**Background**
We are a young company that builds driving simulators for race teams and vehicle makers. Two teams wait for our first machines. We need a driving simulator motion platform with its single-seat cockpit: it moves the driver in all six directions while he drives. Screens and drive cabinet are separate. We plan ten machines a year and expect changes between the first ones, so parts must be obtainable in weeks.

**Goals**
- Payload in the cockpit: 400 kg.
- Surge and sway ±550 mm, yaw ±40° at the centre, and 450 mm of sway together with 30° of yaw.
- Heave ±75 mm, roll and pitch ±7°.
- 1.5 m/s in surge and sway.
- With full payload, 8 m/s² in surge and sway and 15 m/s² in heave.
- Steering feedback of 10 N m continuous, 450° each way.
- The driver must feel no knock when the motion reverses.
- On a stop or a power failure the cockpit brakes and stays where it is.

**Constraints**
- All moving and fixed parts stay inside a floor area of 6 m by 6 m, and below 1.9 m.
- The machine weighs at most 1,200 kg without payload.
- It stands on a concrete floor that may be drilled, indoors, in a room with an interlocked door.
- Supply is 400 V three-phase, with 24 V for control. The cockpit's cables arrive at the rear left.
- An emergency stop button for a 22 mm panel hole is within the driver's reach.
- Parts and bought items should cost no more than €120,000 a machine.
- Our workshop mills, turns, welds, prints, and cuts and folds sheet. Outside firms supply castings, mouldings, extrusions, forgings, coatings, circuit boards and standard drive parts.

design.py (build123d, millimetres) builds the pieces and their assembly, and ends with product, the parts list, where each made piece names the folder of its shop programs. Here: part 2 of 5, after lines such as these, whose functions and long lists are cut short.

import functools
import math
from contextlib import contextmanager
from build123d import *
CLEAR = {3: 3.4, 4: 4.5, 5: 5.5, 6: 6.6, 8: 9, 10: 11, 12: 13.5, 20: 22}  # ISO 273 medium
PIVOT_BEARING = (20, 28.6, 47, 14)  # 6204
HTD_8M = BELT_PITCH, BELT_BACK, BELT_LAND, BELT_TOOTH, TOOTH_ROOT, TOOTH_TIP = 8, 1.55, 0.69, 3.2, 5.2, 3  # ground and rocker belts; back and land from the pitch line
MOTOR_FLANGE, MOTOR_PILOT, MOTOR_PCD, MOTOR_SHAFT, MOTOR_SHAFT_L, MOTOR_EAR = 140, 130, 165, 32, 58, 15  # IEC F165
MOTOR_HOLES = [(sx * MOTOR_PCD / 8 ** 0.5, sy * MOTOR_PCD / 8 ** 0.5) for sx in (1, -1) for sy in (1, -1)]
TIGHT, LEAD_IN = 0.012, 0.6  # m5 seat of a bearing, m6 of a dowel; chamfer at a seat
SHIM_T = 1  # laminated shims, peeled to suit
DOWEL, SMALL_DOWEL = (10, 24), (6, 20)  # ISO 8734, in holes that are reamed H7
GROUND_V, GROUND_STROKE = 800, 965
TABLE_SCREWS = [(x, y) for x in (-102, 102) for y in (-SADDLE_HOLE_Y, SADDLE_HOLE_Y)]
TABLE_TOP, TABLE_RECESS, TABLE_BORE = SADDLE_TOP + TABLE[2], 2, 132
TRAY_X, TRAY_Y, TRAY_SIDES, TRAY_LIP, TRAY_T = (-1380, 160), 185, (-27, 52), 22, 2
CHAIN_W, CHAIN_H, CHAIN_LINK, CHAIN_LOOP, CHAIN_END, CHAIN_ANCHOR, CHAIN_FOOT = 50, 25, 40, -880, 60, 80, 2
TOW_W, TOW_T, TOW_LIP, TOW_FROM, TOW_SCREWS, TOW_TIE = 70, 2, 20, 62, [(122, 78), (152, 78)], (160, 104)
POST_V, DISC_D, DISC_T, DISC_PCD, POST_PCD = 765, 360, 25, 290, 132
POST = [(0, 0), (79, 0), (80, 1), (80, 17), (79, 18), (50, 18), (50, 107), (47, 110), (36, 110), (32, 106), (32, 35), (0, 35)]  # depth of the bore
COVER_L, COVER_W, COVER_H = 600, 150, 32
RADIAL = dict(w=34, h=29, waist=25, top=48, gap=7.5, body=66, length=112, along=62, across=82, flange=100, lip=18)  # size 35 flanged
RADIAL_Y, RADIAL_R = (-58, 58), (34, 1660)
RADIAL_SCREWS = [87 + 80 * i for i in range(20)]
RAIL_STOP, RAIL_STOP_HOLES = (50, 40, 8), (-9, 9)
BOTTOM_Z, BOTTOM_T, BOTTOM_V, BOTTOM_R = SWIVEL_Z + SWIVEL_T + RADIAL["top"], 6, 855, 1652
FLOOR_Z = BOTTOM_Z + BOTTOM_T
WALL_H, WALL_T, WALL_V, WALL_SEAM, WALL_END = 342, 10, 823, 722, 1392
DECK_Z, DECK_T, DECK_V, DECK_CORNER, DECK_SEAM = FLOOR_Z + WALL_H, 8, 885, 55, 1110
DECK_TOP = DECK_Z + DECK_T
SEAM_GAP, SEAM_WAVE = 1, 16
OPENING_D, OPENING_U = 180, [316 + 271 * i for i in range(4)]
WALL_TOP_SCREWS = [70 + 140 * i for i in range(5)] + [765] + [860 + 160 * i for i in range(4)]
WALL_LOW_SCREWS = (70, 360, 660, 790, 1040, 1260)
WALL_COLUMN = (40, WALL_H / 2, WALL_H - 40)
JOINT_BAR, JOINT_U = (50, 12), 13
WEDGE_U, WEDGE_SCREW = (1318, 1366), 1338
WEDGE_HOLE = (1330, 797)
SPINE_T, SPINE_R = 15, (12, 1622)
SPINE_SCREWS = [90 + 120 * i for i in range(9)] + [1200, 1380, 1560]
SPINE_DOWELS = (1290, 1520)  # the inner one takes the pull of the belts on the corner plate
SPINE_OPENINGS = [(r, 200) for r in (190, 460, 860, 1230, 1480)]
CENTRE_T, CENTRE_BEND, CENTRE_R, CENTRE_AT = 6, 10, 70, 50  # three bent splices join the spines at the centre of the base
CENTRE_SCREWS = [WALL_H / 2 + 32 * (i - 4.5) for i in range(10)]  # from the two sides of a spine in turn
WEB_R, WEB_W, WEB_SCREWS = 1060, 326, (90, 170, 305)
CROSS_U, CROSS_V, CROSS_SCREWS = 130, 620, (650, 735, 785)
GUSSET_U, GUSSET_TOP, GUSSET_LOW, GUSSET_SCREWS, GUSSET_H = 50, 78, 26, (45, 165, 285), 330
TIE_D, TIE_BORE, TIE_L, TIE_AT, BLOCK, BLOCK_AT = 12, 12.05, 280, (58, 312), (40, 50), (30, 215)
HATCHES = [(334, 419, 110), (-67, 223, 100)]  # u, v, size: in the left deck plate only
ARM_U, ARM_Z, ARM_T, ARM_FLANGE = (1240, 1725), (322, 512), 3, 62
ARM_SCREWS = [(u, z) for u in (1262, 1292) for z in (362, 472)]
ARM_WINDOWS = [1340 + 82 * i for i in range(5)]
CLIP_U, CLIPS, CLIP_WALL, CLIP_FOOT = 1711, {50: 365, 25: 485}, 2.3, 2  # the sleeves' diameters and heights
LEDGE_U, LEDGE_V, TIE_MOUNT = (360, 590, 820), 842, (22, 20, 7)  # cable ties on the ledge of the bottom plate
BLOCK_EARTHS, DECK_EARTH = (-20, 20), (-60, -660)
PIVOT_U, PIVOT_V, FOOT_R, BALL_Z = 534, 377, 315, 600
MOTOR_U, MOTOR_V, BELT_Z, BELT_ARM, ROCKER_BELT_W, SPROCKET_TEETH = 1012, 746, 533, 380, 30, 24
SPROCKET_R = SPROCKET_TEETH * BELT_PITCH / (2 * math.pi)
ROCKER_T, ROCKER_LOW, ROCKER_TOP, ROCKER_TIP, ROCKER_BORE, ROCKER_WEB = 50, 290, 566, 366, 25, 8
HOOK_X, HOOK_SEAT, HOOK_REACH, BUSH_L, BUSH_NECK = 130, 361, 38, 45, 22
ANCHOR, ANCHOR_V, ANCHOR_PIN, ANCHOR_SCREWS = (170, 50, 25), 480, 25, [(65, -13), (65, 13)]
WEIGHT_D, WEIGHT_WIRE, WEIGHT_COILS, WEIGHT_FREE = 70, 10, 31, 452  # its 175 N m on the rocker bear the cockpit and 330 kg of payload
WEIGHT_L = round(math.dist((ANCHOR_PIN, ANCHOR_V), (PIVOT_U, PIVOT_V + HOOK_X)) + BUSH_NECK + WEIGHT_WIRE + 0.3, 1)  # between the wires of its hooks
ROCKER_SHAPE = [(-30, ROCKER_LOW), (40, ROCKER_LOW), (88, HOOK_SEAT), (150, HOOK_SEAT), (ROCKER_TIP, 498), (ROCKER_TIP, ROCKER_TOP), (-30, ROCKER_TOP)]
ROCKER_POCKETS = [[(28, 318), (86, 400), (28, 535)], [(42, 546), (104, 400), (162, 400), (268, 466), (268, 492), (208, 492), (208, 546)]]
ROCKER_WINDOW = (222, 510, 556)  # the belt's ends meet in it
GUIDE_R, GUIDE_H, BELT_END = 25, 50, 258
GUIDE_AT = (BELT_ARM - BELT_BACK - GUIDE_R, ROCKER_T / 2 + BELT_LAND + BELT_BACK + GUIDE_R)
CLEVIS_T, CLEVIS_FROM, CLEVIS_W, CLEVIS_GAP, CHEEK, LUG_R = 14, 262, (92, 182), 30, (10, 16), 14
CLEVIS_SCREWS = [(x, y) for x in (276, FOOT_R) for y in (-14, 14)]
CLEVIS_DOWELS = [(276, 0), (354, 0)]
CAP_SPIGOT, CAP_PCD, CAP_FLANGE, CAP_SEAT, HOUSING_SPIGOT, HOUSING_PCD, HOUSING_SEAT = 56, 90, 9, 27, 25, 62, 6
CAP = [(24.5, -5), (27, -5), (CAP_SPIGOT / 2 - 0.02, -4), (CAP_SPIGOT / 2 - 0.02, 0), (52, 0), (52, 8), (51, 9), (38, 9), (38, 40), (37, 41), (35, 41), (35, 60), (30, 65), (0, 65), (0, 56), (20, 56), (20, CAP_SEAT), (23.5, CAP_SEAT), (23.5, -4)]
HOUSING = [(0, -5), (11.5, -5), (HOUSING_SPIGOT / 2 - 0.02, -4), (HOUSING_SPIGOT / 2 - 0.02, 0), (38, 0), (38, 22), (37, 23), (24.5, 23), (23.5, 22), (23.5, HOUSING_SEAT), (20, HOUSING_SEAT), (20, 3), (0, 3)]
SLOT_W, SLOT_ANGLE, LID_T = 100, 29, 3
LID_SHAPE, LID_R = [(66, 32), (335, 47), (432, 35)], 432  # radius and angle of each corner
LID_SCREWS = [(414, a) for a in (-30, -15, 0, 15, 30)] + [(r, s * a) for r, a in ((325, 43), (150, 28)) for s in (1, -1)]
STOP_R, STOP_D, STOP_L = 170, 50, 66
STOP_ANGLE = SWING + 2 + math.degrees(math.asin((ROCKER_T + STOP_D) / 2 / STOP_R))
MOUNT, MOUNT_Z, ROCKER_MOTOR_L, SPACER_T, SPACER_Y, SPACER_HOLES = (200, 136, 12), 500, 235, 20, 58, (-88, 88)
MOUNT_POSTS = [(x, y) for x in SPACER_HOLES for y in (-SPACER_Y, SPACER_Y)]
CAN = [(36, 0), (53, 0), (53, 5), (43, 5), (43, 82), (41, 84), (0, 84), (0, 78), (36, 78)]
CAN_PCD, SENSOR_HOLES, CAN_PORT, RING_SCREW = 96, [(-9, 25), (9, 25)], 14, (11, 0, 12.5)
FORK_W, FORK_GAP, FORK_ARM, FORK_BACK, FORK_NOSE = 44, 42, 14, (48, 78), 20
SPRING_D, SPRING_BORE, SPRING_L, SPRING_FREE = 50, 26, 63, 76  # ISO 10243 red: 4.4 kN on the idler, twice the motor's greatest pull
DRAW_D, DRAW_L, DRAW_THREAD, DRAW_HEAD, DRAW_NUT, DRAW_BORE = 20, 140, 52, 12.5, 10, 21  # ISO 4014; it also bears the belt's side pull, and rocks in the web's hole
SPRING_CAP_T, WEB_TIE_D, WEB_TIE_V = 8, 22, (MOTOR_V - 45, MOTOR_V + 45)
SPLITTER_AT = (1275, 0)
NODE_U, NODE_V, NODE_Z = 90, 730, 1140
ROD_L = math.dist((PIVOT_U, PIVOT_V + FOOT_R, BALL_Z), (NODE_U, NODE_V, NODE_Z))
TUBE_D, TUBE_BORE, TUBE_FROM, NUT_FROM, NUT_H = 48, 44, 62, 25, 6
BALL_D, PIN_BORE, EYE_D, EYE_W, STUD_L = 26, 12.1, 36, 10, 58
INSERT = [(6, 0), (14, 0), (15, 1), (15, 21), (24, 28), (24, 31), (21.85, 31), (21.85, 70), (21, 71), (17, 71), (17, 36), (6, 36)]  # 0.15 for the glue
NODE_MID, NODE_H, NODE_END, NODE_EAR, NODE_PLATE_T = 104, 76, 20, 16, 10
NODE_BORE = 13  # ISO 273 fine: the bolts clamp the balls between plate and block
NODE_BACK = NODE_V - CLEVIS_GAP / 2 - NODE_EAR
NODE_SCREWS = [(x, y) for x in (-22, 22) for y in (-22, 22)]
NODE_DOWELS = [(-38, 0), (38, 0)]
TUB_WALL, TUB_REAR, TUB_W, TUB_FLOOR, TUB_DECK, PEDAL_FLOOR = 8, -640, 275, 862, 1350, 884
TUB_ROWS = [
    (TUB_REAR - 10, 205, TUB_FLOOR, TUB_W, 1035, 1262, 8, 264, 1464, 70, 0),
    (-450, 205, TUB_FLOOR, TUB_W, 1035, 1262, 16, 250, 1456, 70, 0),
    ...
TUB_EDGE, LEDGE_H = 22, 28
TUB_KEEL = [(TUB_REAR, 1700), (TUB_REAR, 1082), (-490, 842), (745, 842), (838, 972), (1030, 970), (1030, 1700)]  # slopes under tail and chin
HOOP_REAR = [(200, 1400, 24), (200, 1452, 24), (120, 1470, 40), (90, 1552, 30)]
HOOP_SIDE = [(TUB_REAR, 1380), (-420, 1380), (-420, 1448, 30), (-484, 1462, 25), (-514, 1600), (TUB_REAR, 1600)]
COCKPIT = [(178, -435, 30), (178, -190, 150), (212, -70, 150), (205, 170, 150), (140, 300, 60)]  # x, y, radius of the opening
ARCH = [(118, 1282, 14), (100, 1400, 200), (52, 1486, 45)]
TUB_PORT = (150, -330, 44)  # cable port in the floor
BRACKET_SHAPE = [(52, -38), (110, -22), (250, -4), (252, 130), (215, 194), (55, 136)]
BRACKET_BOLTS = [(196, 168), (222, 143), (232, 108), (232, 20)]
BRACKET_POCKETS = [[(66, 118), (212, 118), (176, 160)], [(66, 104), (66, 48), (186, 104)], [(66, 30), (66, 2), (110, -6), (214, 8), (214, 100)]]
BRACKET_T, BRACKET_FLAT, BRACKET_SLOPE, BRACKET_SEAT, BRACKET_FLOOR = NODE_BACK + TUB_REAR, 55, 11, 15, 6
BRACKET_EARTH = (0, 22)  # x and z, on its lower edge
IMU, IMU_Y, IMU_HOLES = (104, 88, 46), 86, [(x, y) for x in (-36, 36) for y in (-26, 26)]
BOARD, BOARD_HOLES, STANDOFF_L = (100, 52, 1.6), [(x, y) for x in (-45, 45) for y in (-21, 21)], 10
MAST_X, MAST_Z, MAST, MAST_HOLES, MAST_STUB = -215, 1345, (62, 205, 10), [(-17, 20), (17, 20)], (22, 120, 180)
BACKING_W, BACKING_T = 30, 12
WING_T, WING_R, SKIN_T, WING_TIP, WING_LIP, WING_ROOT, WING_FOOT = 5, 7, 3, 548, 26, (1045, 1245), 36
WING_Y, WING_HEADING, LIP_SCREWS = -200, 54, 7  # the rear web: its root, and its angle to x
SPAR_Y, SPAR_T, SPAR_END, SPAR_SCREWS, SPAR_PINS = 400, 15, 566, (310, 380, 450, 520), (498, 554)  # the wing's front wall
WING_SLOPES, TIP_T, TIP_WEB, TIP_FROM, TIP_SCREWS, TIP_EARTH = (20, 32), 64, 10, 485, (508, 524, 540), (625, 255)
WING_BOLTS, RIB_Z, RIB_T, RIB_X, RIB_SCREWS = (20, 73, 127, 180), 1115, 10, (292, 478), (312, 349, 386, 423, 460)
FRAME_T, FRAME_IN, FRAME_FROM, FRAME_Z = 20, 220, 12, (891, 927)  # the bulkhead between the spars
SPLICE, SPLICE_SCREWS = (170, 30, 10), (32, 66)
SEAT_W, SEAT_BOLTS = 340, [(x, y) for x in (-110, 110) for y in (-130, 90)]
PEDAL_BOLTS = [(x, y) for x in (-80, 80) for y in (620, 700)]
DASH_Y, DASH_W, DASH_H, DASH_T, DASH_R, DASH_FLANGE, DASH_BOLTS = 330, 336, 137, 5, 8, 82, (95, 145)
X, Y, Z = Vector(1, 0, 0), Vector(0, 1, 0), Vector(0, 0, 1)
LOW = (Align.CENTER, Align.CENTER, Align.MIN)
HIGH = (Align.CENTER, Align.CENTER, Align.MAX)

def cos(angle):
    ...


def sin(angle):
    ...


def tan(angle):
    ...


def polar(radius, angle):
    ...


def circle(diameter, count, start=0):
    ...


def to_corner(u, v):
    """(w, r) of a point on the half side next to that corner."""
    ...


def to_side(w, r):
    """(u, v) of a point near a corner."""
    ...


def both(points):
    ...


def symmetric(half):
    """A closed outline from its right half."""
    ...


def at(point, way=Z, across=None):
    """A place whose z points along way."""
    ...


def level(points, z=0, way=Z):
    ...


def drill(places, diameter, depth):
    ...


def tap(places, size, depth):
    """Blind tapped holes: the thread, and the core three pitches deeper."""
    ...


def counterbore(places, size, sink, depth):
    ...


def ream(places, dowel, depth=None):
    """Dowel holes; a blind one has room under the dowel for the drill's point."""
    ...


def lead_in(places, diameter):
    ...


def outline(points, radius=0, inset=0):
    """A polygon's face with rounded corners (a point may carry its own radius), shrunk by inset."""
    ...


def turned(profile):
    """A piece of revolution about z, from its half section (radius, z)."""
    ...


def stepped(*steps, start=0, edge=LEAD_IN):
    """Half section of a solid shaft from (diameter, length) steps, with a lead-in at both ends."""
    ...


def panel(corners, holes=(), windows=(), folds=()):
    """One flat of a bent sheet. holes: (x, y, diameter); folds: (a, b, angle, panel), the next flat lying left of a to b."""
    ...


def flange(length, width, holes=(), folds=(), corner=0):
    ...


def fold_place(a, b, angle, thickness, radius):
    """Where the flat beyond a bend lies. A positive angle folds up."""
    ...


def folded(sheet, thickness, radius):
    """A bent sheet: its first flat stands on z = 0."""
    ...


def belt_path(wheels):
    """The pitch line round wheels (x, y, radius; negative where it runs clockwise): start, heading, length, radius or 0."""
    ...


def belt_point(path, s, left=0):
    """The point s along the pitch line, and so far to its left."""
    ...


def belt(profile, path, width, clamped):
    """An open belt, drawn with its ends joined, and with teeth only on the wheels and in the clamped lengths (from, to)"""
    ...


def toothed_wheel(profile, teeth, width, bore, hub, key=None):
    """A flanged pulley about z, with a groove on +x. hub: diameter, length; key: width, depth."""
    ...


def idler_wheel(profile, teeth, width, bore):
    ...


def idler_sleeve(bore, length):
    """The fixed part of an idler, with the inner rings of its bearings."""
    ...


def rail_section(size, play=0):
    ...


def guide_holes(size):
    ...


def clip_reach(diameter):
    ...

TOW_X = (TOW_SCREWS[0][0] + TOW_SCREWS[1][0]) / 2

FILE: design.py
def tow_sheet():
    x0, x1, y1 = TOW_X - TOW_W / 2, TOW_X + TOW_W / 2, TRAY_Y + CHAIN_W / 2 + 6
    return panel([(x0, TOW_FROM, 5), (x1, TOW_FROM, 5), (x1, y1), (x0, y1)], [(x, y, CLEAR[5]) for x, y in TOW_SCREWS], folds=[((x0, y1), (x1, y1), -90, flange(TOW_W, TOW_LIP, corner=5))])


def make_tow_arm():
    return folded(tow_sheet(), TOW_T, TOW_T)


def make_energy_chain():
    radius = (TABLE_TOP - TRAY_T - CHAIN_H) / 2
    middle, fixed, moving = radius + CHAIN_H / 2, CHAIN_END, TOW_X + TOW_W / 2
    with BuildPart() as chain:
        with BuildSketch(Plane.XZ) as band:
            with BuildLine():
                Line((fixed, middle - radius), (CHAIN_LOOP, middle - radius))
                ThreePointArc((CHAIN_LOOP, middle - radius), (CHAIN_LOOP - radius, middle), (CHAIN_LOOP, middle + radius))
                Line((CHAIN_LOOP, middle + radius), (moving, middle + radius))
            trace(line_width=CHAIN_H)
        extrude(amount=CHAIN_W / 2, both=True)
        bars = [at((x, 0, middle + s * radius)) for s, end in ((-1, fixed), (1, moving)) for x in range(CHAIN_LOOP + CHAIN_LINK, int(end) - 20, CHAIN_LINK)]
        bars += [at((CHAIN_LOOP - radius * sin(a), 0, middle + radius * cos(a)), Vector(-sin(a), 0, cos(a)), Vector(cos(a), 0, sin(a))) for a in range(0, 181, 36)]
        with Locations(*bars):
            Box(CHAIN_LINK / 2, CHAIN_W - 12, 2 * CHAIN_H, mode=Mode.SUBTRACT)  # between the cross bars
        inside = [(fixed, middle - radius), (CHAIN_LOOP, middle - radius), (CHAIN_LOOP, middle + radius), (moving, middle + radius)]
        with BuildSketch(Plane.XZ):
            with BuildLine():
                Line(*inside[:2])
                ThreePointArc(inside[1], (CHAIN_LOOP - radius, middle), inside[2])
                Line(*inside[2:])
            trace(line_width=CHAIN_H - 7)
        extrude(amount=CHAIN_W / 2 - 6, both=True, mode=Mode.SUBTRACT)
        with Locations((CHAIN_ANCHOR - 5, 0)):
            Box(40, CHAIN_W, CHAIN_FOOT, align=LOW)  # end bracket
        drill([at((CHAIN_ANCHOR, 0, CHAIN_FOOT))], CLEAR[8], CHAIN_FOOT)
    return chain.part


def make_floor_disc():
    with BuildPart() as disc:
        Cylinder(DISC_D / 2, DISC_T, align=LOW)
        drill(level(circle(DISC_PCD, 4, 25), DISC_T), CLEAR[12], DISC_T)
        drill(level(circle(POST_PCD, 6), DISC_T), 10, DISC_T)
    return disc.part


def make_floor_post():
    with BuildPart() as post:
        add(turned(POST))
        drill(level(circle(POST_PCD, 6), POST[4][1]), CLEAR[10], POST[4][1])
    return post.part


def make_floor_cover():
    with BuildPart() as cover:
        extrude(Plane.YZ * outline(symmetric([(38, 0), (COVER_W / 2, 0), (COVER_W / 2, 4), (44, COVER_H)]) + [(-38, COVER_H - 8), (38, COVER_H - 8)]), COVER_L, dir=X)
    return cover.part


# ---------------------------------------------------------------- base
INSIDE_V, OUTSIDE_V = WALL_V - WALL_T / 2, WALL_V + WALL_T / 2
PIVOT_W, PIVOT_R = to_corner(PIVOT_U, PIVOT_V)
HOUSING_SCREWS = circle(HOUSING_PCD, 3, 180)
LOW_SCREWS = both([*(to_corner(u, WALL_V) for u in WALL_LOW_SCREWS), *(to_corner(CROSS_U, v) for v in CROSS_SCREWS[::2]), *((w, WEB_R) for w in WEB_SCREWS[::2]), to_corner(*WEDGE_HOLE)])
TOP_SCREWS = [*((u, WALL_V) for u in WALL_TOP_SCREWS), *((CROSS_U, v) for v in CROSS_SCREWS), *(to_side(w, WEB_R) for w in WEB_SCREWS), WEDGE_HOLE]
DECK_SCREWS = both([(u, -v) for u, v in TOP_SCREWS if to_corner(u, v)[1] < DECK_SEAM])
CORNER_SCREWS = both([to_corner(u, v) for u, v in TOP_SCREWS if to_corner(u, v)[1] > DECK_SEAM]) + [(0, r) for r in SPINE_SCREWS if r > DECK_SEAM]
SEAM_SCREWS = [r for r in SPINE_SCREWS if r < DECK_SEAM]
PIVOTS = [Pos(s * PIVOT_U, -PIVOT_V) * Rot(0, 0, -90) for s in (1, -1)]  # on a side; x toward the wall
MOTORS = [Pos(s * to_corner(MOTOR_U, MOTOR_V)[0], to_corner(MOTOR_U, MOTOR_V)[1]) * Rot(0, 0, 90 + s * 30) for s in (1, -1)]  # at a corner; x toward it
STOP_POSTS = [polar(STOP_R, s * STOP_ANGLE) for s in (1, -1)]
SPLITTER_HOLES = [(SPLITTER_AT[1] + x, SPLITTER_AT[0] + 185) for x in (-14, 14)]


def within(places, points, z=0, way=Z):
    """Points of a pattern, in each of several places."""
    return [place * spot for place in places for spot in level(points, z, way)]


def make_bottom_plate():
    """One of three kites, its corner toward +y."""
    edge = to_corner(SEAM_GAP / 2, BOTTOM_V)
    with BuildPart() as plate:
        with BuildSketch():
            add(outline([(0, SEAM_GAP, 0), (*edge, 0), ((BOTTOM_V - BOTTOM_R * sin(30)) / cos(30), BOTTOM_R), (-(BOTTOM_V - BOTTOM_R * sin(30)) / cos(30), BOTTOM_R), (-edge[0], edge[1], 0)], 10))
            for u, v, diameter in ((250, 400, 250), (400, 660, 190), (0, 715, 160), (MOTOR_U, MOTOR_V - 15, 110)):  # for a hand, and for cooling
                with Locations(*both([to_corner(u, v)])):
                    Circle(diameter / 2, mode=Mode.SUBTRACT)
            with Locations(*[(x, GROUND_V + y) for x, y in TABLE_SCREWS]):  # for the key
                Circle(15, mode=Mode.SUBTRACT)
        extrude(amount=BOTTOM_T)
        drill(level(both([(PIVOT_W, PIVOT_R)]), BOTTOM_T), HOUSING_SPIGOT, BOTTOM_T)
        drill(level(both([to_corner(u, LEDGE_V) for u in LEDGE_U]), BOTTOM_T), 5, BOTTOM_T)
        drill(level(LOW_SCREWS, BOTTOM_T), CLEAR[5], BOTTOM_T)
        drill(level(both([(PIVOT_W + x, PIVOT_R + y) for x, y in HOUSING_SCREWS]), BOTTOM_T), CLEAR[6], BOTTOM_T)
        drill(level([(0, r) for r in RADIAL_SCREWS] + both([to_corner(u, ANCHOR_V + v) for u, v in ANCHOR_SCREWS]), BOTTOM_T), CLEAR[8], BOTTOM_T)
    return plate.part


def upright(x0, x1, thickness, top, low, openings=(), windows=(), low_size=5):
    """A plate that stands between bottom and deck, x along it and y up, with tapped edges. openings: x, y, diameter."""
    with BuildPart() as plate:
        extrude(panel([(x0, 0), (x1, 0), (x1, WALL_H), (x0, WALL_H)], openings, windows)[0], thickness / 2, both=True)
        tap([at((x, WALL_H, 0), Y) for x in top], 5, 14)
        tap([at((x, 0, 0), -Y) for x in low], low_size, 16 if low_size == 5 else 21)
    return plate.part


def make_middle_wall():
    spread = lambda places: [s * u for u in places if u < WALL_SEAM for s in (1, -1)]
    with BuildPart() as wall:
        add(upright(SEAM_GAP / 2 - WALL_SEAM, WALL_SEAM - SEAM_GAP / 2, WALL_T, spread(WALL_TOP_SCREWS), spread(WALL_LOW_SCREWS), [(u, WALL_H / 2, OPENING_D) for u in spread(OPENING_U)]))
        drill(level(both([(u, y) for u in (WALL_SEAM - JOINT_U,) for y in WALL_COLUMN]), WALL_T / 2), CLEAR[6], WALL_T)
        drill(level(both([(CROSS_U, y) for y in WALL_COLUMN] + [(GUSSET_U, y) for y in GUSSET_SCREWS]), WALL_T / 2), CLEAR[5], WALL_T)
    return wall.part


def make_end_wall():
    beyond = lambda places: [u for u in places if u > WALL_SEAM]
    with BuildPart() as wall:
        add(upright(WALL_SEAM + SEAM_GAP / 2, WALL_END, WALL_T, beyond(WALL_TOP_SCREWS), beyond(WALL_LOW_SCREWS), [(u, WALL_H / 2, OPENING_D) for u in beyond(OPENING_U)]))
        drill(level([(u, y) for u in (WALL_SEAM + JOINT_U, WEDGE_SCREW) for y in WALL_COLUMN], WALL_T / 2), CLEAR[6], WALL_T)
        drill(level([(u, z - FLOOR_Z) for u, z in ARM_SCREWS], WALL_T / 2), 6, WALL_T)
    return wall.part


def make_spine():
    with BuildPart() as spine:
        add(upright(*SPINE_R, SPINE_T, SPINE_SCREWS, RADIAL_SCREWS, [(r, WALL_H / 2, diameter) for r, diameter in SPINE_OPENINGS], low_size=8))
        ream([at((r, WALL_H, 0), Y) for r in SPINE_DOWELS], SMALL_DOWEL)
        drill(level([(CENTRE_AT, y) for y in CENTRE_SCREWS], SPINE_T / 2), 8, SPINE_T)
    return spine.part


CENTRE_FROM = (SPINE_T / 2 + CENTRE_T + CENTRE_BEND) * tan(30)


def splice_sheet():
    """x up from the bottom plate; its bend begins on y = 0, and each leg lies on a spine."""
    low, high, leg, row = 2, WALL_H - 2, CENTRE_R - CENTRE_FROM, CENTRE_AT - CENTRE_FROM
    other = flange(high - low, leg, [(x - low, row, CLEAR[8]) for x in CENTRE_SCREWS[1::2]], corner=8)
    return panel([(low, -leg, 8), (high, -leg, 8), (high, 0), (low, 0)], [(x, -row, CLEAR[8]) for x in CENTRE_SCREWS[::2]], folds=[((low, 0), (high, 0), 60, other)])


def make_spine_splice():
    return folded(splice_sheet(), CENTRE_T, CENTRE_BEND)


def make_corner_web():
    window = outline([(x, BELT_Z - FLOOR_Z + y) for x, y in ((180, -26), (312, -26), (312, 26), (180, 26))], 10)  # for the belt
    return upright(SPINE_T / 2 + 0.2, WEB_W, WALL_T, WEB_SCREWS, WEB_SCREWS[::2], [(175, 135, OPENING_D)], [window])


def make_cross_web():
    with BuildPart() as web:
        add(upright(CROSS_V, INSIDE_V, WALL_T, CROSS_SCREWS, CROSS_SCREWS[::2], [(710, 125, 120)]))
        tap([at((INSIDE_V, y, 0), X) for y in WALL_COLUMN], 5, 12)
        drill([at((MOTOR_V, BELT_Z - FLOOR_Z, WALL_T / 2))], DRAW_BORE, WALL_T)  # guides the draw bolt
        drill(level([(v, BELT_Z - FLOOR_Z) for v in WEB_TIE_V], WALL_T / 2), CLEAR[8], WALL_T)
    return web.part


def make_web_tie():  # takes the pull of one belt against that of its neighbour
    with BuildPart() as tie:
        Cylinder(WEB_TIE_D / 2, 2 * CROSS_U - WALL_T)
        tap([at((0, 0, s * (CROSS_U - WALL_T / 2)), Z * s) for s in (1, -1)], 8, 18)
    return tie.part


def make_joint_bar():
    with BuildPart() as bar:
        Box(JOINT_BAR[0], WALL_H - 4, JOINT_BAR[1], align=HIGH)
        drill(level(both([(JOINT_U, y - WALL_H / 2) for y in WALL_COLUMN])), 6, JOINT_BAR[1])
    return bar.part


def wedge_section():
    """Between wall and spine: x along the wall from its screws, y inward from the wall."""
    depth = lambda u: INSIDE_V - u * tan(30) - (SPINE_T / 2 + 0.2) / cos(30)
    return outline([(WEDGE_U[0] - WEDGE_SCREW, 0), (WEDGE_U[1] - WEDGE_SCREW, 0), *((u - WEDGE_SCREW, depth(u)) for u in WEDGE_U[::-1])])


def make_corner_wedge():
    with BuildPart() as wedge:
        extrude(wedge_section(), WALL_H / 2, both=True)
        tap([at((0, 0, y - WALL_H / 2), -Y) for y in WALL_COLUMN], 6, 13)
        tap([at((WEDGE_HOLE[0] - WEDGE_SCREW, INSIDE_V - WEDGE_HOLE[1], s * WALL_H / 2), Z * s) for s in (1, -1)], 5, 16)
    return wedge.part


def make_wall_gusset():
    """x outward from the wall, y up."""
    with BuildPart() as gusset:
        extrude(outline([(0, 0), (GUSSET_LOW, 0), (GUSSET_TOP, 230, 40), (GUSSET_TOP, GUSSET_H, 12), (0, GUSSET_H)]), WALL_T / 2, both=True)
        tap([at((0, y, 0), -X) for y in GUSSET_SCREWS], 5, 12)
        drill(level([TIE_AT], WALL_T / 2), TIE_BORE, WALL_T)
        drill(level([BLOCK_AT], WALL_T / 2), CLEAR[8], WALL_T)
    return gusset.part


def make_gusset_block():
    with BuildPart() as block:
        Box(*BLOCK, 2 * GUSSET_U - WALL_T)
        tap([at((0, 0, s * (GUSSET_U - WALL_T / 2)), Z * s) for s in (1, -1)], 8, 18)
        tap([at((BLOCK[0] / 2, 0, z), X) for z in BLOCK_EARTHS], 5, 10)
    return block.part


def make_tie_bar():
    with BuildPart() as bar:
        Cylinder(TIE_D / 2, TIE_L)
    return bar.part


def make_edge_trim():
    edge, face = OPENING_D / 2, WALL_T / 2
    half = [(edge - 3, face + 2), (edge + 11, face + 2), (edge + 11, face), (edge, face)]
    return turned([*half, *((r, -z) for r, z in half[::-1])])


def make_radial_rail():
    """Its seat on z = 0, x from the base's centre."""
    with BuildPart() as rail:
        extrude(Pos(RADIAL_R[0], 0) * rail_section(RADIAL), RADIAL_R[1] - RADIAL_R[0], dir=X)
        counterbore(level([(r, 0) for r in RADIAL_SCREWS], RADIAL["h"]), 8, 12, RADIAL["h"])
        drill([at((r, y, 8), X * way) for r, way in zip(RADIAL_R, (-1, 1)) for y in RAIL_STOP_HOLES], 5, 12)
    return rail.part


def make_radial_block():
    with BuildPart() as block:
        with Locations((0, 0, RADIAL["gap"])):
            Box(RADIAL["length"], RADIAL["body"], RADIAL["top"] - RADIAL["gap"] - 2, align=LOW)
        with Locations((0, 0, RADIAL["top"])):
            Box(80, RADIAL["flange"], RADIAL["lip"], align=HIGH)
        extrude(rail_section(RADIAL, 0.05), RADIAL["length"], both=True, mode=Mode.SUBTRACT)
        drill(level(guide_holes(RADIAL), RADIAL["top"]), CLEAR[8], RADIAL["lip"])
    return block.part


def make_rail_stop():
    """y from its screws toward the floor."""
    with BuildPart() as stop:
        extrude(outline(symmetric([(RAIL_STOP[0] / 2, -7.5), (RAIL_STOP[0] / 2, RAIL_STOP[1] - 7.5)]), 4), RAIL_STOP[2])
        drill(level([(x, 0) for x in RAIL_STOP_HOLES], RAIL_STOP[2]), CLEAR[5], RAIL_STOP[2])
    return stop.part


def seam_screws(s):
    """The deck plates interlock over each spine, and take its screws in turn."""
    return [(s * r * cos(30), -r * sin(30)) for r in SEAM_SCREWS[s < 0::2]]


def deck_outline():
    def seam(s):
        wave = [(SEAM_GAP / 2 - s * (-1) ** i * SEAM_WAVE, r + step) for i, r in enumerate(SEAM_SCREWS) for step in (-25, 25)]
        points = [*wave, (SEAM_GAP / 2, DECK_SEAM - SEAM_GAP / 2), ((DECK_V - (DECK_SEAM - SEAM_GAP / 2) * sin(30)) / cos(30), DECK_SEAM - SEAM_GAP / 2)]
        return [(s * u, -v) for u, v in (to_side(w, r) for w, r in points)]
    return outline([(0, -SEAM_GAP), *seam(1), *seam(-1)[::-1]])


def make_deck_plate():
    """One of three, its wall toward -y."""
    with BuildPart() as plate:
        with BuildSketch():
            add(deck_outline())
            with Locations(*PIVOTS):
                add(outline([(*polar(r, a), 25) for r, a in ((190, 0), (250, -36), (335, -43), (398, -27), (402, 0), (398, 27), (335, 43), (250, 36))]), mode=Mode.SUBTRACT)  # under the slot cover
                Circle(CAP_SPIGOT / 2, mode=Mode.SUBTRACT)
        extrude(amount=DECK_T)
        drill(level(DECK_SCREWS + seam_screws(1) + seam_screws(-1), DECK_T), CLEAR[5], DECK_T)
        drill(within(PIVOTS, [polar(*spot) for spot in LID_SCREWS], DECK_T) + level([DECK_EARTH], DECK_T), 5, DECK_T)
        drill(within(PIVOTS, circle(CAP_PCD, 3, 180), DECK_T), 6, DECK_T)
        drill(within(PIVOTS, STOP_POSTS, DECK_T), CLEAR[10], DECK_T)
    return plate.part


def make_left_deck_plate():
    with BuildPart() as plate:
        add(make_deck_plate())
        for u, v, size in HATCHES:
            with BuildSketch():
                with Locations((u, -v)):
                    RectangleRounded(size, size, 8)
            extrude(amount=DECK_T, mode=Mode.SUBTRACT)
    return plate.part


def make_corner_plate():
    """The corner toward +y. The two motors hang under it."""
    back = DECK_SEAM + SEAM_GAP / 2
    half = (DECK_V - back * sin(30)) / cos(30)
    with BuildPart() as plate:
        extrude(outline([(-half, back), (half, back), (0, DECK_V / sin(30), DECK_CORNER)]), DECK_T)
        drill(level(CORNER_SCREWS, DECK_T), CLEAR[5], DECK_T)
        drill(within(MOTORS, MOUNT_POSTS, DECK_T), CLEAR[10], DECK_T)
        ream(level([(0, r) for r in SPINE_DOWELS], DECK_T), SMALL_DOWEL, DECK_T)
        drill(within(MOTORS, [(0, 0)], DECK_T), 34, DECK_T)
        drill(within(MOTORS, circle(CAN_PCD, 3, 180), DECK_T), 4, DECK_T)
        drill(within(MOTORS, [(x, y) for y, x in SENSOR_HOLES], DECK_T), 3, DECK_T)
        drill(level(SPLITTER_HOLES, DECK_T), 4, DECK_T)
    return plate.part


def make_slot_cover():
    """About the rocker's pivot, x toward the wall."""
    right = [polar(*corner) for corner in LID_SHAPE]
    left = [(x, -y) for x, y in right]
    with BuildPart() as cover:
        with BuildSketch():
            with BuildLine():
                Polyline(*left[::-1], *right)
                ThreePointArc(right[-1], (LID_R, 0), left[-1])
            make_face()
            SlotArc(Edge.make_three_point_arc(polar(FOOT_R, -SLOT_ANGLE), (FOOT_R, 0), polar(FOOT_R, SLOT_ANGLE)), SLOT_W, mode=Mode.SUBTRACT)
        extrude(amount=LID_T)
        drill(level([polar(*spot) for spot in LID_SCREWS], LID_T), CLEAR[5], LID_T)
    return cover.part


CLIP_SCREWS = [(CLIP_U, z + way * clip_reach(diameter)) for (diameter, z), way in zip(CLIPS.items(), (1, -1))]


def arm_sheet():
    """x along the left wall, y up; it stands out beyond the corner and holds the cables there."""
    (u0, u1), (z0, z1) = ARM_U, ARM_Z
    windows = [outline([(u - 29, z0 + 20), (u + 29, z0 + 20), (u + 29, z1 - 22), (u - 29, z1 - 22)], 8) for u in ARM_WINDOWS]
    return panel([(u0, z0, 8), (u1, z0, 8), (u1, z1), (u0, z1)], [(u, z, CLEAR[6]) for u, z in ARM_SCREWS + CLIP_SCREWS], windows, [((u0, z1), (u1, z1), 90, flange(u1 - u0, ARM_FLANGE, corner=20))])


def make_cable_arm():
    return folded(arm_sheet(), ARM_T, ARM_T)


# ---------------------------------------------------------------- rocker drives
def rocker_belt_path(idler_u):
    """x along the side, y outward: from one flank of the rocker round guide, sprocket, idler and guide to the other, and through its window."""
    flank, back = ROCKER_T / 2 + BELT_LAND, -GUIDE_R - BELT_BACK
    return belt_path([(PIVOT_U, PIVOT_V + BELT_END, flank), (PIVOT_U + GUIDE_AT[1], PIVOT_V + GUIDE_AT[0], back), (MOTOR_U, MOTOR_V, SPROCKET_R), (idler_u, MOTOR_V, SPROCKET_R),
                      (PIVOT_U - GUIDE_AT[1], PIVOT_V + GUIDE_AT[0], back)])


IDLER_U = 232 + sum(run[2] for run in rocker_belt_path(232)[:-1]) % BELT_PITCH / 2  # a whole number of teeth
ROCKER_BELT = rocker_belt_path(IDLER_U)


def groove_angle(run, centre):
    """Where a tooth of the belt lies on the wheel that this run of it wraps."""
    s = (math.ceil(sum(r[2] for r in ROCKER_BELT[:run]) / BELT_PITCH) + 1.5) * BELT_PITCH
    x, y = belt_point(ROCKER_BELT, s)
    return math.degrees(math.atan2(y - centre[1], x - centre[0]))


def make_rocker_belt():
    return belt(HTD_8M, ROCKER_BELT, ROCKER_BELT_W, [(0, ROCKER_BELT[0][2]), (sum(run[2] for run in ROCKER_BELT[:-2]), math.inf)])


def make_rocker():
    """The pivot on z, which counts from the floor; the arm along +x."""
    half = ROCKER_T / 2
    grooves = [(BELT_END + (i + 0.5) * BELT_PITCH, BELT_Z) for i in range(12)]
    with BuildPart() as rocker:
        extrude(Plane.XZ * outline([(*corner, 12 if i == 2 else 4) for i, corner in enumerate(ROCKER_SHAPE)]), half, both=True)
        for side in (1, -1):
            for pocket in ROCKER_POCKETS:
                extrude(Plane.XZ.offset(side * ROCKER_WEB / 2) * outline(pocket, 9), half, dir=-Y * side, mode=Mode.SUBTRACT)
            with BuildSketch(Plane.XZ.offset(side * half)):
                with Locations(*grooves):
                    SlotOverall(ROCKER_BELT_W + 6, TOOTH_ROOT + 0.4, rotation=90)  # take the belt's teeth
            extrude(amount=-side * (BELT_TOOTH + 0.2), mode=Mode.SUBTRACT)
        back, low, high = ROCKER_WINDOW
        extrude(Plane.XZ * outline([(back, low), (BELT_END, low), (BELT_END, high), (back, high)], 6.5), half, both=True, mode=Mode.SUBTRACT)
        drill([at((0, 0, ROCKER_TOP))], ROCKER_BORE, ROCKER_TOP)
        tap(level(CLEVIS_SCREWS, ROCKER_TOP), 8, 17)
        ream(level(CLEVIS_DOWELS, ROCKER_TOP), DOWEL)
        tap([at((HOOK_X, 0, HOOK_SEAT), -Z)], 12, 20)
    return rocker.part


TOP_BEARING_Z = DECK_TOP + CAP_SEAT - SHIM_T - PIVOT_BEARING[3]
LOW_BEARING_Z = FLOOR_Z + HOUSING_SEAT


def axle(reach):
    """Pressed into the rocker up to its collar at z = 0."""
    return stepped((ROCKER_BORE + 0.06, 40), (32, reach - 2), (26, 2), (PIVOT_BEARING[0] + TIGHT, PIVOT_BEARING[3]), start=-40, edge=1)


UPPER_AXLE, LOWER_AXLE = axle(TOP_BEARING_Z - ROCKER_TOP), axle(ROCKER_LOW - LOW_BEARING_Z - PIVOT_BEARING[3])


def make_upper_axle():
    return turned(UPPER_AXLE)


def make_lower_axle():
    return turned(LOWER_AXLE)


def make_pivot_cap():
    with BuildPart() as cap:
        add(turned(CAP))
        drill(level(circle(CAP_PCD, 3, 180), CAP_FLANGE), CLEAR[6], CAP_FLANGE)
    return cap.part


def make_pivot_shim():  # takes up the end play of the rocker
    return turned([(18.5, 0), (23.45, 0), (23.45, SHIM_T), (18.5, SHIM_T)])


def make_pivot_housing():
    with BuildPart() as housing:
        add(turned(HOUSING))
        tap(level(HOUSING_SCREWS, 0, -Z), 6, 13)
    return housing.part


CHEEK_X = (FOOT_R - CLEVIS_GAP / 2 - CHEEK[0], FOOT_R + CLEVIS_GAP / 2)


def make_clevis():
    """On top of the rocker, at z = 0; x from the pivot. Its two horns keep the belt in the rocker's grooves, and guide it round their noses."""
    ball, inner, front = BALL_Z - ROCKER_TOP, GUIDE_AT[1] - GUIDE_R + 0.05, GUIDE_AT[0] + GUIDE_R - 0.05
    plan = [(CLEVIS_FROM, CLEVIS_W[0] / 2, 8), (front, CLEVIS_W[1] / 2, GUIDE_R)]
    horn = [(CLEVIS_FROM, inner, 4), (front, inner, GUIDE_R), *plan[::-1]]
    with BuildPart() as clevis:
        extrude(outline([*plan, *((x, -y, r) for x, y, r in plan[::-1])]), CLEVIS_T)
        for s in (1, -1):
            extrude(outline([(x, s * y, r) for x, y, r in horn]), -GUIDE_H)
        for x, thickness in zip(CHEEK_X, CHEEK):
            with BuildSketch(Plane.YZ.offset(x)):
                add(outline(symmetric([(LUG_R + 9, CLEVIS_T - 1), (LUG_R + 9, CLEVIS_T), (LUG_R, CLEVIS_T, 8.5), (LUG_R, ball)])))
                with Locations((0, ball)):
                    Circle(LUG_R)
            extrude(amount=thickness)
        counterbore(level(CLEVIS_SCREWS, CLEVIS_T), 8, 8.5, CLEVIS_T)
        ream(level(CLEVIS_DOWELS, CLEVIS_T), DOWEL, CLEVIS_T)
        drill([at((CHEEK_X[0], 0, ball), -X)], PIN_BORE, CHEEK[0])
        drill([at((CHEEK_X[1], 0, ball), -X)], 12, CHEEK[1])
    return clevis.part


def make_sprocket():
    return toothed_wheel(HTD_8M, SPROCKET_TEETH, ROCKER_BELT_W, MOTOR_SHAFT, (50, 50), (10, 3.3))


def make_motor_plate():
    with BuildPart() as plate:
        with BuildSketch():
            RectangleRounded(*MOUNT[:2], 6)
        extrude(amount=MOUNT[2])
        drill([at((0, 0, 0), -Z)], MOTOR_PILOT, 4)
        lead_in([at((0, 0, 0), -Z)], MOTOR_PILOT)
        drill([at((0, 0, 0), -Z)], 90, MOUNT[2])
        drill(level(MOTOR_HOLES + MOUNT_POSTS, MOUNT[2]), 10, MOUNT[2])
    return plate.part


SPACER_L = DECK_Z - MOUNT_Z - MOUNT[2]


def make_motor_spacer():
    with BuildPart() as spacer:
        Box(MOUNT[0], SPACER_T, SPACER_L, align=LOW)
        drill(level([(x, 0) for x in SPACER_HOLES], SPACER_L), CLEAR[10], SPACER_L)
    return spacer.part


STUB_Z, STUB_RELIEF = MOUNT_Z + MOTOR_SHAFT_L, (9, 4)
STUB = stepped((12, 15), STUB_RELIEF, (40, 4), (16, DECK_TOP + 1 - STUB_Z - 4), (11.98, 18), start=-19, edge=1)  # screwed into the motor shaft; its collar keeps the sprocket


def make_encoder_stub():
    with BuildPart() as stub:
        add(turned(STUB))
        drill([at((10, 0, 20), X)], 6.5, 20)  # for a tommy bar
    return stub.part


def make_encoder_ring():
    with BuildPart() as ring:
        add(turned([(6, 0), (16, 0), (16, 9), (11, 9), (11, 16), (6, 16)]))
        drill([at(RING_SCREW, X)], 4, 6)
    return ring.part


def make_encoder_sensor():
    with BuildPart() as sensor:
        with Locations((23.3, 0, 0)):
            Box(14, 26, 10, align=LOW)
            Box(14, 10, 18, align=LOW)
        with BuildSketch():
            with Locations(*[(x, y) for y, x in SENSOR_HOLES]):
                SlotCenterToCenter(2, CLEAR[3])  # to set the gap
        extrude(amount=10, mode=Mode.SUBTRACT)
    return sensor.part


def make_encoder_cover():
    with BuildPart() as cover:
        add(turned(CAN))
        drill(level(circle(CAN_PCD, 3, 180), CAN[2][1]), CLEAR[4], CAN[2][1])
        drill([at((CAN[3][0], 0, CAN_PORT), X)], 9, 12)  # cable way
    return cover.part


def make_cable_bush():
    return turned([(2.5, -8), (4.55, -8), (4.55, 0), (6, 0), (6, 2), (3.5, 12), (2.5, 12)])

def make_splitter():  # M12 Y-piece for the two encoders of a corner
    with BuildPart() as splitter:
        extrude(outline([(-20, -22), (20, -22), (20, 8), (8, 24), (-8, 24), (-20, 8)], 3), 14)
        with Locations(*[at((x, y, 7.5), Y * way) for x, y, way in ((-10, -22, -1), (10, -22, -1), (0, 24, 1))]):
            Cylinder(6, 22, align=LOW)
        drill(level([(x - SPLITTER_AT[1], 0) for x, _ in SPLITTER_HOLES], 14), CLEAR[4], 14)
    return splitter.part


def make_idler_wheel():
    return idler_wheel(HTD_8M, SPROCKET_TEETH, ROCKER_BELT_W, 12)


def make_idler_sleeve():
    return idler_sleeve(12, FORK_GAP)


def make_idler_fork():
    """About the idler's axis, the draw bolt toward -x."""
    half = FORK_GAP / 2
    side = [(-FORK_BACK[0], half, 8.5), (FORK_NOSE, half), (FORK_NOSE, half + FORK_ARM, 3), (-FORK_BACK[0] - 10, half + FORK_ARM, 10), (-FORK_BACK[1], 16, 4)]
    with BuildPart() as fork:
        extrude(Plane.XZ * outline([*side, *((p[0], -p[1], *p[2:]) for p in side[::-1])]), FORK_W / 2, both=True)
        drill([at((0, 0, half + FORK_ARM))], PIN_BORE, FORK_ARM)
        drill([at((0, 0, -half))], 12, FORK_ARM)
        drill([at((-FORK_BACK[1], 0, 0), -X)], DRAW_D, FORK_BACK[1] - FORK_BACK[0])
    return fork.part


def make_tension_spring():
    return turned([(SPRING_BORE / 2, 0), (SPRING_D / 2, 0), (SPRING_D / 2, SPRING_L), (SPRING_BORE / 2, SPRING_L)])


SPRING_CAP = [(CLEAR[DRAW_D] / 2, -12), (12, -12), (12.5, -11.5), (12.5, 0), (SPRING_D / 2, 0), (SPRING_D / 2, SPRING_CAP_T - 1), (SPRING_D / 2 - 1, SPRING_CAP_T), (CLEAR[DRAW_D] / 2, SPRING_CAP_T)]
HOOK_BUSH = [(6.5, 0), (15.5, 0), (16, 0.5), (16, 30), (BUSH_NECK / 2, 33), (BUSH_NECK / 2, BUSH_L), (6.5, BUSH_L)]


def make_spring_cap():
    return turned(SPRING_CAP)


def make_weight_spring():  # from hook to hook
    return turned([(WEIGHT_D / 2 - WEIGHT_WIRE, 0), (WEIGHT_D / 2, 0), (WEIGHT_D / 2, WEIGHT_L), (WEIGHT_D / 2 - WEIGHT_WIRE, WEIGHT_L)])


def make_hook_bush():
    return turned(HOOK_BUSH)


def make_spring_anchor():
    with BuildPart() as anchor:
        Box(*ANCHOR, align=LOW)
        drill(level(both([(ANCHOR_PIN, 0)]), ANCHOR[2]), 12, ANCHOR[2])
        drill(level(both(ANCHOR_SCREWS), ANCHOR[2]), 8, ANCHOR[2])
    return anchor.part


def make_bump_stop():
    """Hangs from the deck at z = 0."""
    with BuildPart() as stop:
        add(turned(stepped((STOP_D, 34), (32, STOP_L - 42), (56, 8), start=-STOP_L, edge=2)))
        drill([at((0, 0, 0))], 10, 22)
    return stop.part


# ---------------------------------------------------------------- pushrods
def make_rod_tube():
    return turned([(TUBE_BORE / 2, TUBE_FROM), (TUBE_D / 2, TUBE_FROM), (TUBE_D / 2, ROD_L - TUBE_FROM), (TUBE_BORE / 2, ROD_L - TUBE_FROM)])


def make_rod_insert():
    return turned(INSERT)


def make_rod_end():
    """The ball's centre at the origin, its bolt along y, the stud along +z."""
    with BuildPart() as body:
        with Locations(Rot(90, 0, 0)):
            Cylinder(EYE_D / 2, EYE_W)
        fillet(body.edges().filter_by(GeomType.CIRCLE), 2)
        with Locations((0, 0, BALL_D / 2 + 1)):
            Cylinder(6, STUD_L - BALL_D / 2 - 1, align=LOW)
        Sphere(BALL_D / 2 + 0.03, mode=Mode.SUBTRACT)
    return body.part


def make_rod_ball():
    """With the necks that let it tilt far; its bolt along z."""
    with BuildPart() as ball:
        Sphere(BALL_D / 2)
        Cylinder(8, CLEVIS_GAP)
        Cylinder(6.01, CLEVIS_GAP, mode=Mode.SUBTRACT)
    return ball.part


def node_outline():
    tip = NODE_U + NODE_END
    return outline(symmetric([(NODE_MID / 2, -NODE_H / 2, 10), (tip, -NODE_END + 4, 18), (tip, NODE_END - 4, 18), (NODE_MID / 2, NODE_H / 2, 10)]))


def make_node_block():
    """x along the side, y up, z outward from its seat."""
    with BuildPart() as block:
        extrude(node_outline(), NODE_EAR)
        with BuildSketch():
            RectangleRounded(NODE_MID - 8, NODE_H, 8)
        extrude(amount=NODE_EAR + CLEVIS_GAP)
        drill(level(NODE_SCREWS, NODE_EAR + CLEVIS_GAP), CLEAR[8], NODE_EAR + CLEVIS_GAP)
        ream(level(NODE_DOWELS, NODE_EAR + CLEVIS_GAP), DOWEL, NODE_EAR + CLEVIS_GAP)
        drill(level(both([(NODE_U, 0)]), NODE_EAR), 12, NODE_EAR)
    return block.part


def make_node_plate():
    with BuildPart() as plate:
        extrude(node_outline(), NODE_PLATE_T)
        drill(level(NODE_SCREWS, NODE_PLATE_T), CLEAR[8], NODE_PLATE_T)
        drill(level(both([(NODE_U, 0)]), NODE_PLATE_T), NODE_BORE, NODE_PLATE_T)
    return plate.part


# ---------------------------------------------------------------- cockpit
def tub_body(inset):
    """The tub's outer skin, or with its wall as inset the room inside."""
    sections = []
    for y, floor, z0, half, z1, z2, ledge, top, z3, radius, lag in TUB_ROWS:
        right = [(floor, z0, 30), (half, z1, 30), (half, z2, 30), (half - ledge, z2 + LEDGE_H, 20), (top, z3, radius)]
        sections.append(Plane.XZ.offset(-y - (lag if inset else 0)) * outline(symmetric(right), inset=inset))
    with BuildPart() as hoop:
        extrude(Plane.XZ * outline(symmetric(HOOP_REAR), inset=inset), 700, dir=-Y)
        extrude(Plane.YZ * outline(HOOP_SIDE, inset=inset), TUB_W, both=True, mode=Mode.INTERSECT)
        fillet(hoop.edges(Select.NEW), TUB_EDGE - inset)
    with BuildPart() as body:
        loft(sections, ruled=True)
        extrude(Plane.YZ * outline(TUB_KEEL, 40, inset), 2 * TUB_W, both=True, mode=Mode.INTERSECT)
        fillet(body.edges(Select.NEW), TUB_EDGE - inset)
        add(hoop.part)
    return body.part


REAR_BOLTS = both([(x, NODE_Z + y) for x, y in BRACKET_BOLTS])
MAST_BOLTS = both([(MAST_X + x, MAST_Z + y) for x, y in MAST_HOLES])
FRAME_Y, ROOT_BOLTS = SPAR_Y + SPAR_T / 2, [WING_ROOT[0] + z for z in WING_BOLTS]


def make_tub():
    with BuildPart() as tub:
        add(tub_body(0))
        add(tub_body(TUB_WALL), mode=Mode.SUBTRACT)
        extrude(Pos(0, 0, 1290) * outline(symmetric(COCKPIT)), 200, mode=Mode.SUBTRACT)
        extrude(Plane.XZ.offset(1 - TUB_REAR) * outline(symmetric(ARCH)), TUB_WALL + 3, dir=Y, mode=Mode.SUBTRACT)
        drill([at((*TUB_PORT[:2], TUB_FLOOR - 1), -Z)], TUB_PORT[2], TUB_WALL + 2)
        drill([at((x, TUB_REAR - 1, z), -Y) for x, z in REAR_BOLTS], CLEAR[10], TUB_WALL + 2)
        drill([at((x, TUB_REAR - 1, z), -Y) for x, z in MAST_BOLTS], CLEAR[8], TUB_WALL + 2)
        drill([at((s * (TUB_W + 1), y, z), X * s) for s in (1, -1) for y in (FOOT_BOLT_Y, FRAME_Y) for z in ROOT_BOLTS], CLEAR[8], TUB_WALL + 2)
        drill(level(SEAT_BOLTS, TUB_FLOOR - 1, -Z) + level(PEDAL_BOLTS, PEDAL_FLOOR - 1, -Z), CLEAR[8], TUB_WALL + 2)
        drill(level(both([(x, FRAME_Y) for x in DASH_BOLTS]), TUB_DECK + 1), CLEAR[6], TUB_WALL + 2)
    return tub.part


def make_tub_grommet():
    edge = TUB_PORT[2] / 2
    return turned([(edge - 6, -3), (edge + 5, -3), (edge + 5, 0), (edge, 0), (edge, TUB_WALL + 0.5), (edge + 0.8, TUB_WALL + 0.5), (edge - 1, TUB_WALL + 4), (edge - 6, TUB_WALL + 4)])


def make_bulkhead_half():
    """x across, y up from the floor. It takes the moment of the wing's spar; the dash ties it to the other half at the top."""
    (low, high), flank, top = FRAME_Z, TUB_W - TUB_WALL, TUB_DECK - TUB_WALL - DASH_T
    outer = [(FRAME_FROM, low), (155, low, 25), (flank, WING_ROOT[0] - 3), (flank, WING_ROOT[1] + 5), (247, 1288), (192, top, 25), (72, top)]
    inner = [(72, 1300), (172, 1300, 20), (FRAME_IN, 1245, 20), (FRAME_IN, 1046, 20), (130, high, 20), (FRAME_FROM, high)]
    with BuildPart() as half:
        extrude(outline(outer + inner), FRAME_T / 2, both=True)
        drill([at((flank, z, 0), X) for z in ROOT_BOLTS], CLEAR[8], flank - FRAME_IN)
        drill(level([(x, (low + high) / 2) for x in SPLICE_SCREWS], FRAME_T / 2), 10, FRAME_T)
        tap([at((x, top, 0), Y) for x in DASH_BOLTS], 6, 13)
    return half.part


def make_bulkhead_splice():
    with BuildPart() as bar:
        Box(*SPLICE, align=LOW)
        drill(level(both([(x, 0) for x in SPLICE_SCREWS]), SPLICE[2]), CLEAR[10], SPLICE[2])
    return bar.part


BRACKET_TOP = BRACKET_SHAPE[-1][1]


def make_rear_bracket():
    """x across, y up from the node, z rearward from the tub."""
    reach = BRACKET_SHAPE[3][0] + 10
    with BuildPart() as bracket:
        extrude(outline(symmetric(BRACKET_SHAPE), 12), BRACKET_T)
        extrude(Plane.XZ * outline(symmetric([(reach, 0), (reach, BRACKET_T - (reach - BRACKET_FLAT) * tan(BRACKET_SLOPE)), (BRACKET_FLAT, BRACKET_T)])), 300, both=True, mode=Mode.INTERSECT)
        for pocket in BRACKET_POCKETS:
            for s in (1, -1):
                extrude(Pos(0, 0, BRACKET_FLOOR) * outline([(s * x, y) for x, y in pocket], 6.5), BRACKET_T, mode=Mode.SUBTRACT)
        counterbore(level(both(BRACKET_BOLTS), BRACKET_T), 10, BRACKET_T - BRACKET_SEAT, BRACKET_T)
        tap(level(NODE_SCREWS, BRACKET_T), 8, 17)
        ream(level(NODE_DOWELS, BRACKET_T), DOWEL, BRACKET_T)
        tap([at((BRACKET_EARTH[0], BRACKET_SHAPE[0][1], BRACKET_EARTH[1]), -Y)], 5, 10)
        tap(level([(x, IMU_Y + y) for x, y in IMU_HOLES], BRACKET_T), 5, 14)
        tap([at((x, BRACKET_TOP, BRACKET_T / 2 + z), Y) for x, z in BOARD_HOLES], 3, 8)
    return bracket.part


def make_rear_backing():
    """Inside the tub's rear wall: x across, y up from the node."""
    bolts, mast = BRACKET_BOLTS, [(x, z - NODE_Z) for x, z in MAST_BOLTS if x > 0]
    with BuildPart() as plate:
        extrude(outline([(210, 0), (250, 0), (243, 243), (176, 243), (176, 150), (210, 90)], 8), BACKING_T / 2, both=True)
        drill(level(bolts, BACKING_T / 2), 10, BACKING_T)
        drill(level(mast, BACKING_T / 2), 8, BACKING_T)
    return plate.part


def make_flank_backing():
    with BuildPart() as bar:
        Box(BACKING_W, WING_ROOT[1] - WING_ROOT[0], BACKING_T, align=(Align.CENTER, Align.MIN, Align.CENTER))
        drill(level([(0, y) for y in WING_BOLTS], BACKING_T / 2), 8, BACKING_T)
    return bar.part


def make_mast():
    with BuildPart() as mast:
        extrude(outline(symmetric([(MAST[0] / 2, 0), (MAST[0] / 2, MAST[1])]), 10), MAST[2])
        drill(level(MAST_HOLES + [(0, MAST_STUB[2])], MAST[2]), CLEAR[8], MAST[2])
    return mast.part


def make_mast_stub():
    with BuildPart() as stub:
        Cylinder(MAST_STUB[0] / 2, MAST_STUB[1], align=HIGH)
        tap([at((0, 0, 0))], 8, 18)
    return stub.part


def along_web(x):
    """How far along the rear web it has come x from the middle of the tub."""
    return (x - WEB.position.X) / cos(WING_HEADING)


def web_y(x, out=0):
    """Where the web's inner face, or a plane out from it, passes x on the right wing."""
    return WING_Y + along_web(x) * sin(WING_HEADING) - out / cos(WING_HEADING)


def skin_place(side):
    """The inner face of the right wing's upper (1) or lower (-1) skin, z outward."""
    slope = WING_SLOPES[side < 0]
    return at((WING_TIP, 0, NODE_Z + side * (TIP_T / 2 + 1)), Vector(sin(slope), 0, side * cos(slope)), Vector(cos(slope), 0, -side * sin(slope)))


def down_skin(side, x):
    return (x - WING_TIP) / cos(WING_SLOPES[side < 0])


def web_edge(side, along):
    """The point where the bend of a lip begins, and the lip's angle."""
    skin = Plane(WEB.inverse() * skin_place(side))
    normal = skin.z_dir
    height = (normal.dot(skin.origin) - WING_R - WING_T - normal.X * along + normal.Z * WING_R) / normal.Y
    return (along, height), -math.degrees(math.acos(normal.Z))


def web_lip(side):
    """A lip's bend from a to b, its angle, and its screws."""
    (a, angle), (b, _) = (web_edge(side, along_web(x)) for x in (TUB_W + 42, TIP_FROM - 8)[::side])
    return a, b, angle, [(16 + (math.dist(a, b) - 32) * i / (LIP_SCREWS - 1), WING_LIP - 10) for i in range(LIP_SCREWS)]


# On the right wing: the inner face of the rear web and the middle of the spar, each with x toward the tip and y up from the floor
WEB = at((TUB_W + (WING_T + WING_R) * (1 - sin(WING_HEADING)), WING_Y, 0), Vector(sin(WING_HEADING), -cos(WING_HEADING), 0), Vector(cos(WING_HEADING), sin(WING_HEADING), 0))
SPAR = at((0, FRAME_Y, 0), -Y, X)
FOOT_FOLD = ((0, WING_ROOT[0]), (0, WING_ROOT[1]), 90 - WING_HEADING)
FOOT_BOLT_Y = (WEB * fold_place(*FOOT_FOLD, WING_T, WING_R) * Pos(0, WING_FOOT - 15)).position.Y
WEB_HOLES = {8: [(along_web(x), NODE_Z) for x in TIP_SCREWS], 5: [(along_web(x), RIB_Z) for x in RIB_SCREWS]}
SPAR_HOLES = {8: [(x, NODE_Z + z) for x in SPAR_PINS for z in (-20, 20)], 5: [(x, RIB_Z) for x in RIB_SCREWS[::2]]}
SPAR_DOWELS = [(x, NODE_Z) for x in SPAR_PINS]


def on_web(points, out=0):
    return within([WEB], points, out)


def on_spar(points, out=0):
    return within([SPAR], points, SPAR_T / 2 - out, -Z)


def lip_screws(side):
    a, b, angle, screws = web_lip(side)
    return within([WEB * fold_place(a, b, angle, WING_T, WING_R)], screws, WING_T + SKIN_T)


def spar_screws(side):
    return within([skin_place(side)], [(down_skin(side, x), side * FRAME_Y) for x in SPAR_SCREWS], SKIN_T)


def web_sheet():
    tip = along_web(WING_TIP - 3)
    corners = [web_edge(side, along)[0] for side, along in ((-1, 0), (-1, tip), (1, tip), (1, 0))]
    folds = [(a, b, angle, flange(math.dist(a, b), WING_LIP, [(x, y, 5) for x, y in screws], corner=4)) for a, b, angle, screws in map(web_lip, (1, -1))]
    foot = flange(WING_ROOT[1] - WING_ROOT[0], WING_FOOT, [(x, WING_FOOT - 15, CLEAR[8]) for x in WING_BOLTS], corner=6)
    return panel(corners, [(x, y, CLEAR[size]) for size, holes in WEB_HOLES.items() for x, y in holes], folds=[*folds, (*FOOT_FOLD, foot)])


@functools.cache
def make_right_wing_web():
    return folded(web_sheet(), WING_T, WING_R)


def make_left_wing_web():
    return mirror(make_right_wing_web(), Plane.XY)


def make_wing_spar():
    """Bolted to the bulkhead through the tub's flank."""
    edge = lambda side: [(x, NODE_Z + side * (TIP_T / 2 + 1 + max(0, WING_TIP - x) * tan(WING_SLOPES[side < 0]))) for x in (TUB_W, WING_TIP, SPAR_END)]
    with BuildPart() as spar:
        extrude(outline(edge(-1) + edge(1)[::-1]), SPAR_T / 2, both=True)
        for size, holes in SPAR_HOLES.items():
            drill(level(holes, SPAR_T / 2), CLEAR[size], SPAR_T)
        ream(level(SPAR_DOWELS, SPAR_T / 2), DOWEL, SPAR_T)
        tap([at((TUB_W, z, 0), -X) for z in ROOT_BOLTS], 8, 18)
        tap([SPAR.inverse() * screw * Pos(0, 0, -SKIN_T) for side in (1, -1) for screw in spar_screws(side)], 5, 10)
    return spar.part


def wing_skin(side):
    corners = [(x, web_y(x, WING_T)) for x in (TUB_W + 8, WING_TIP)] + [(x, SPAR_Y + SPAR_T) for x in (WING_TIP, TUB_W + 8)]
    with BuildPart() as skin:
        extrude(outline([(down_skin(side, x), side * y) for x, y in corners], 5), SKIN_T / 2, both=True)
        drill([Pos(0, 0, -SKIN_T / 2) * skin_place(side).inverse() * screw for screw in lip_screws(side) + spar_screws(side)], CLEAR[5], SKIN_T)
    return skin.part


def make_upper_skin():
    return wing_skin(1)


def make_lower_skin():
    return wing_skin(-1)


def make_wing_rib():
    corners = [(x, web_y(x)) for x in RIB_X] + [(x, SPAR_Y) for x in RIB_X[::-1]]
    with BuildPart() as rib:
        extrude(outline(corners, 3), RIB_T / 2, both=True)
        extrude(outline(corners, 50, 35), RIB_T, both=True, mode=Mode.SUBTRACT)
        tap([Pos(0, 0, -RIB_Z) * hole for hole in on_web(WEB_HOLES[5]) + on_spar(SPAR_HOLES[5])], 5, 13)
    return rib.part


def node_place(k):
    """A node's seat: x along the side, y up, z outward."""
    return Rot(0, 0, 120 * k) * at((0, -NODE_BACK, NODE_Z), -Y, X)
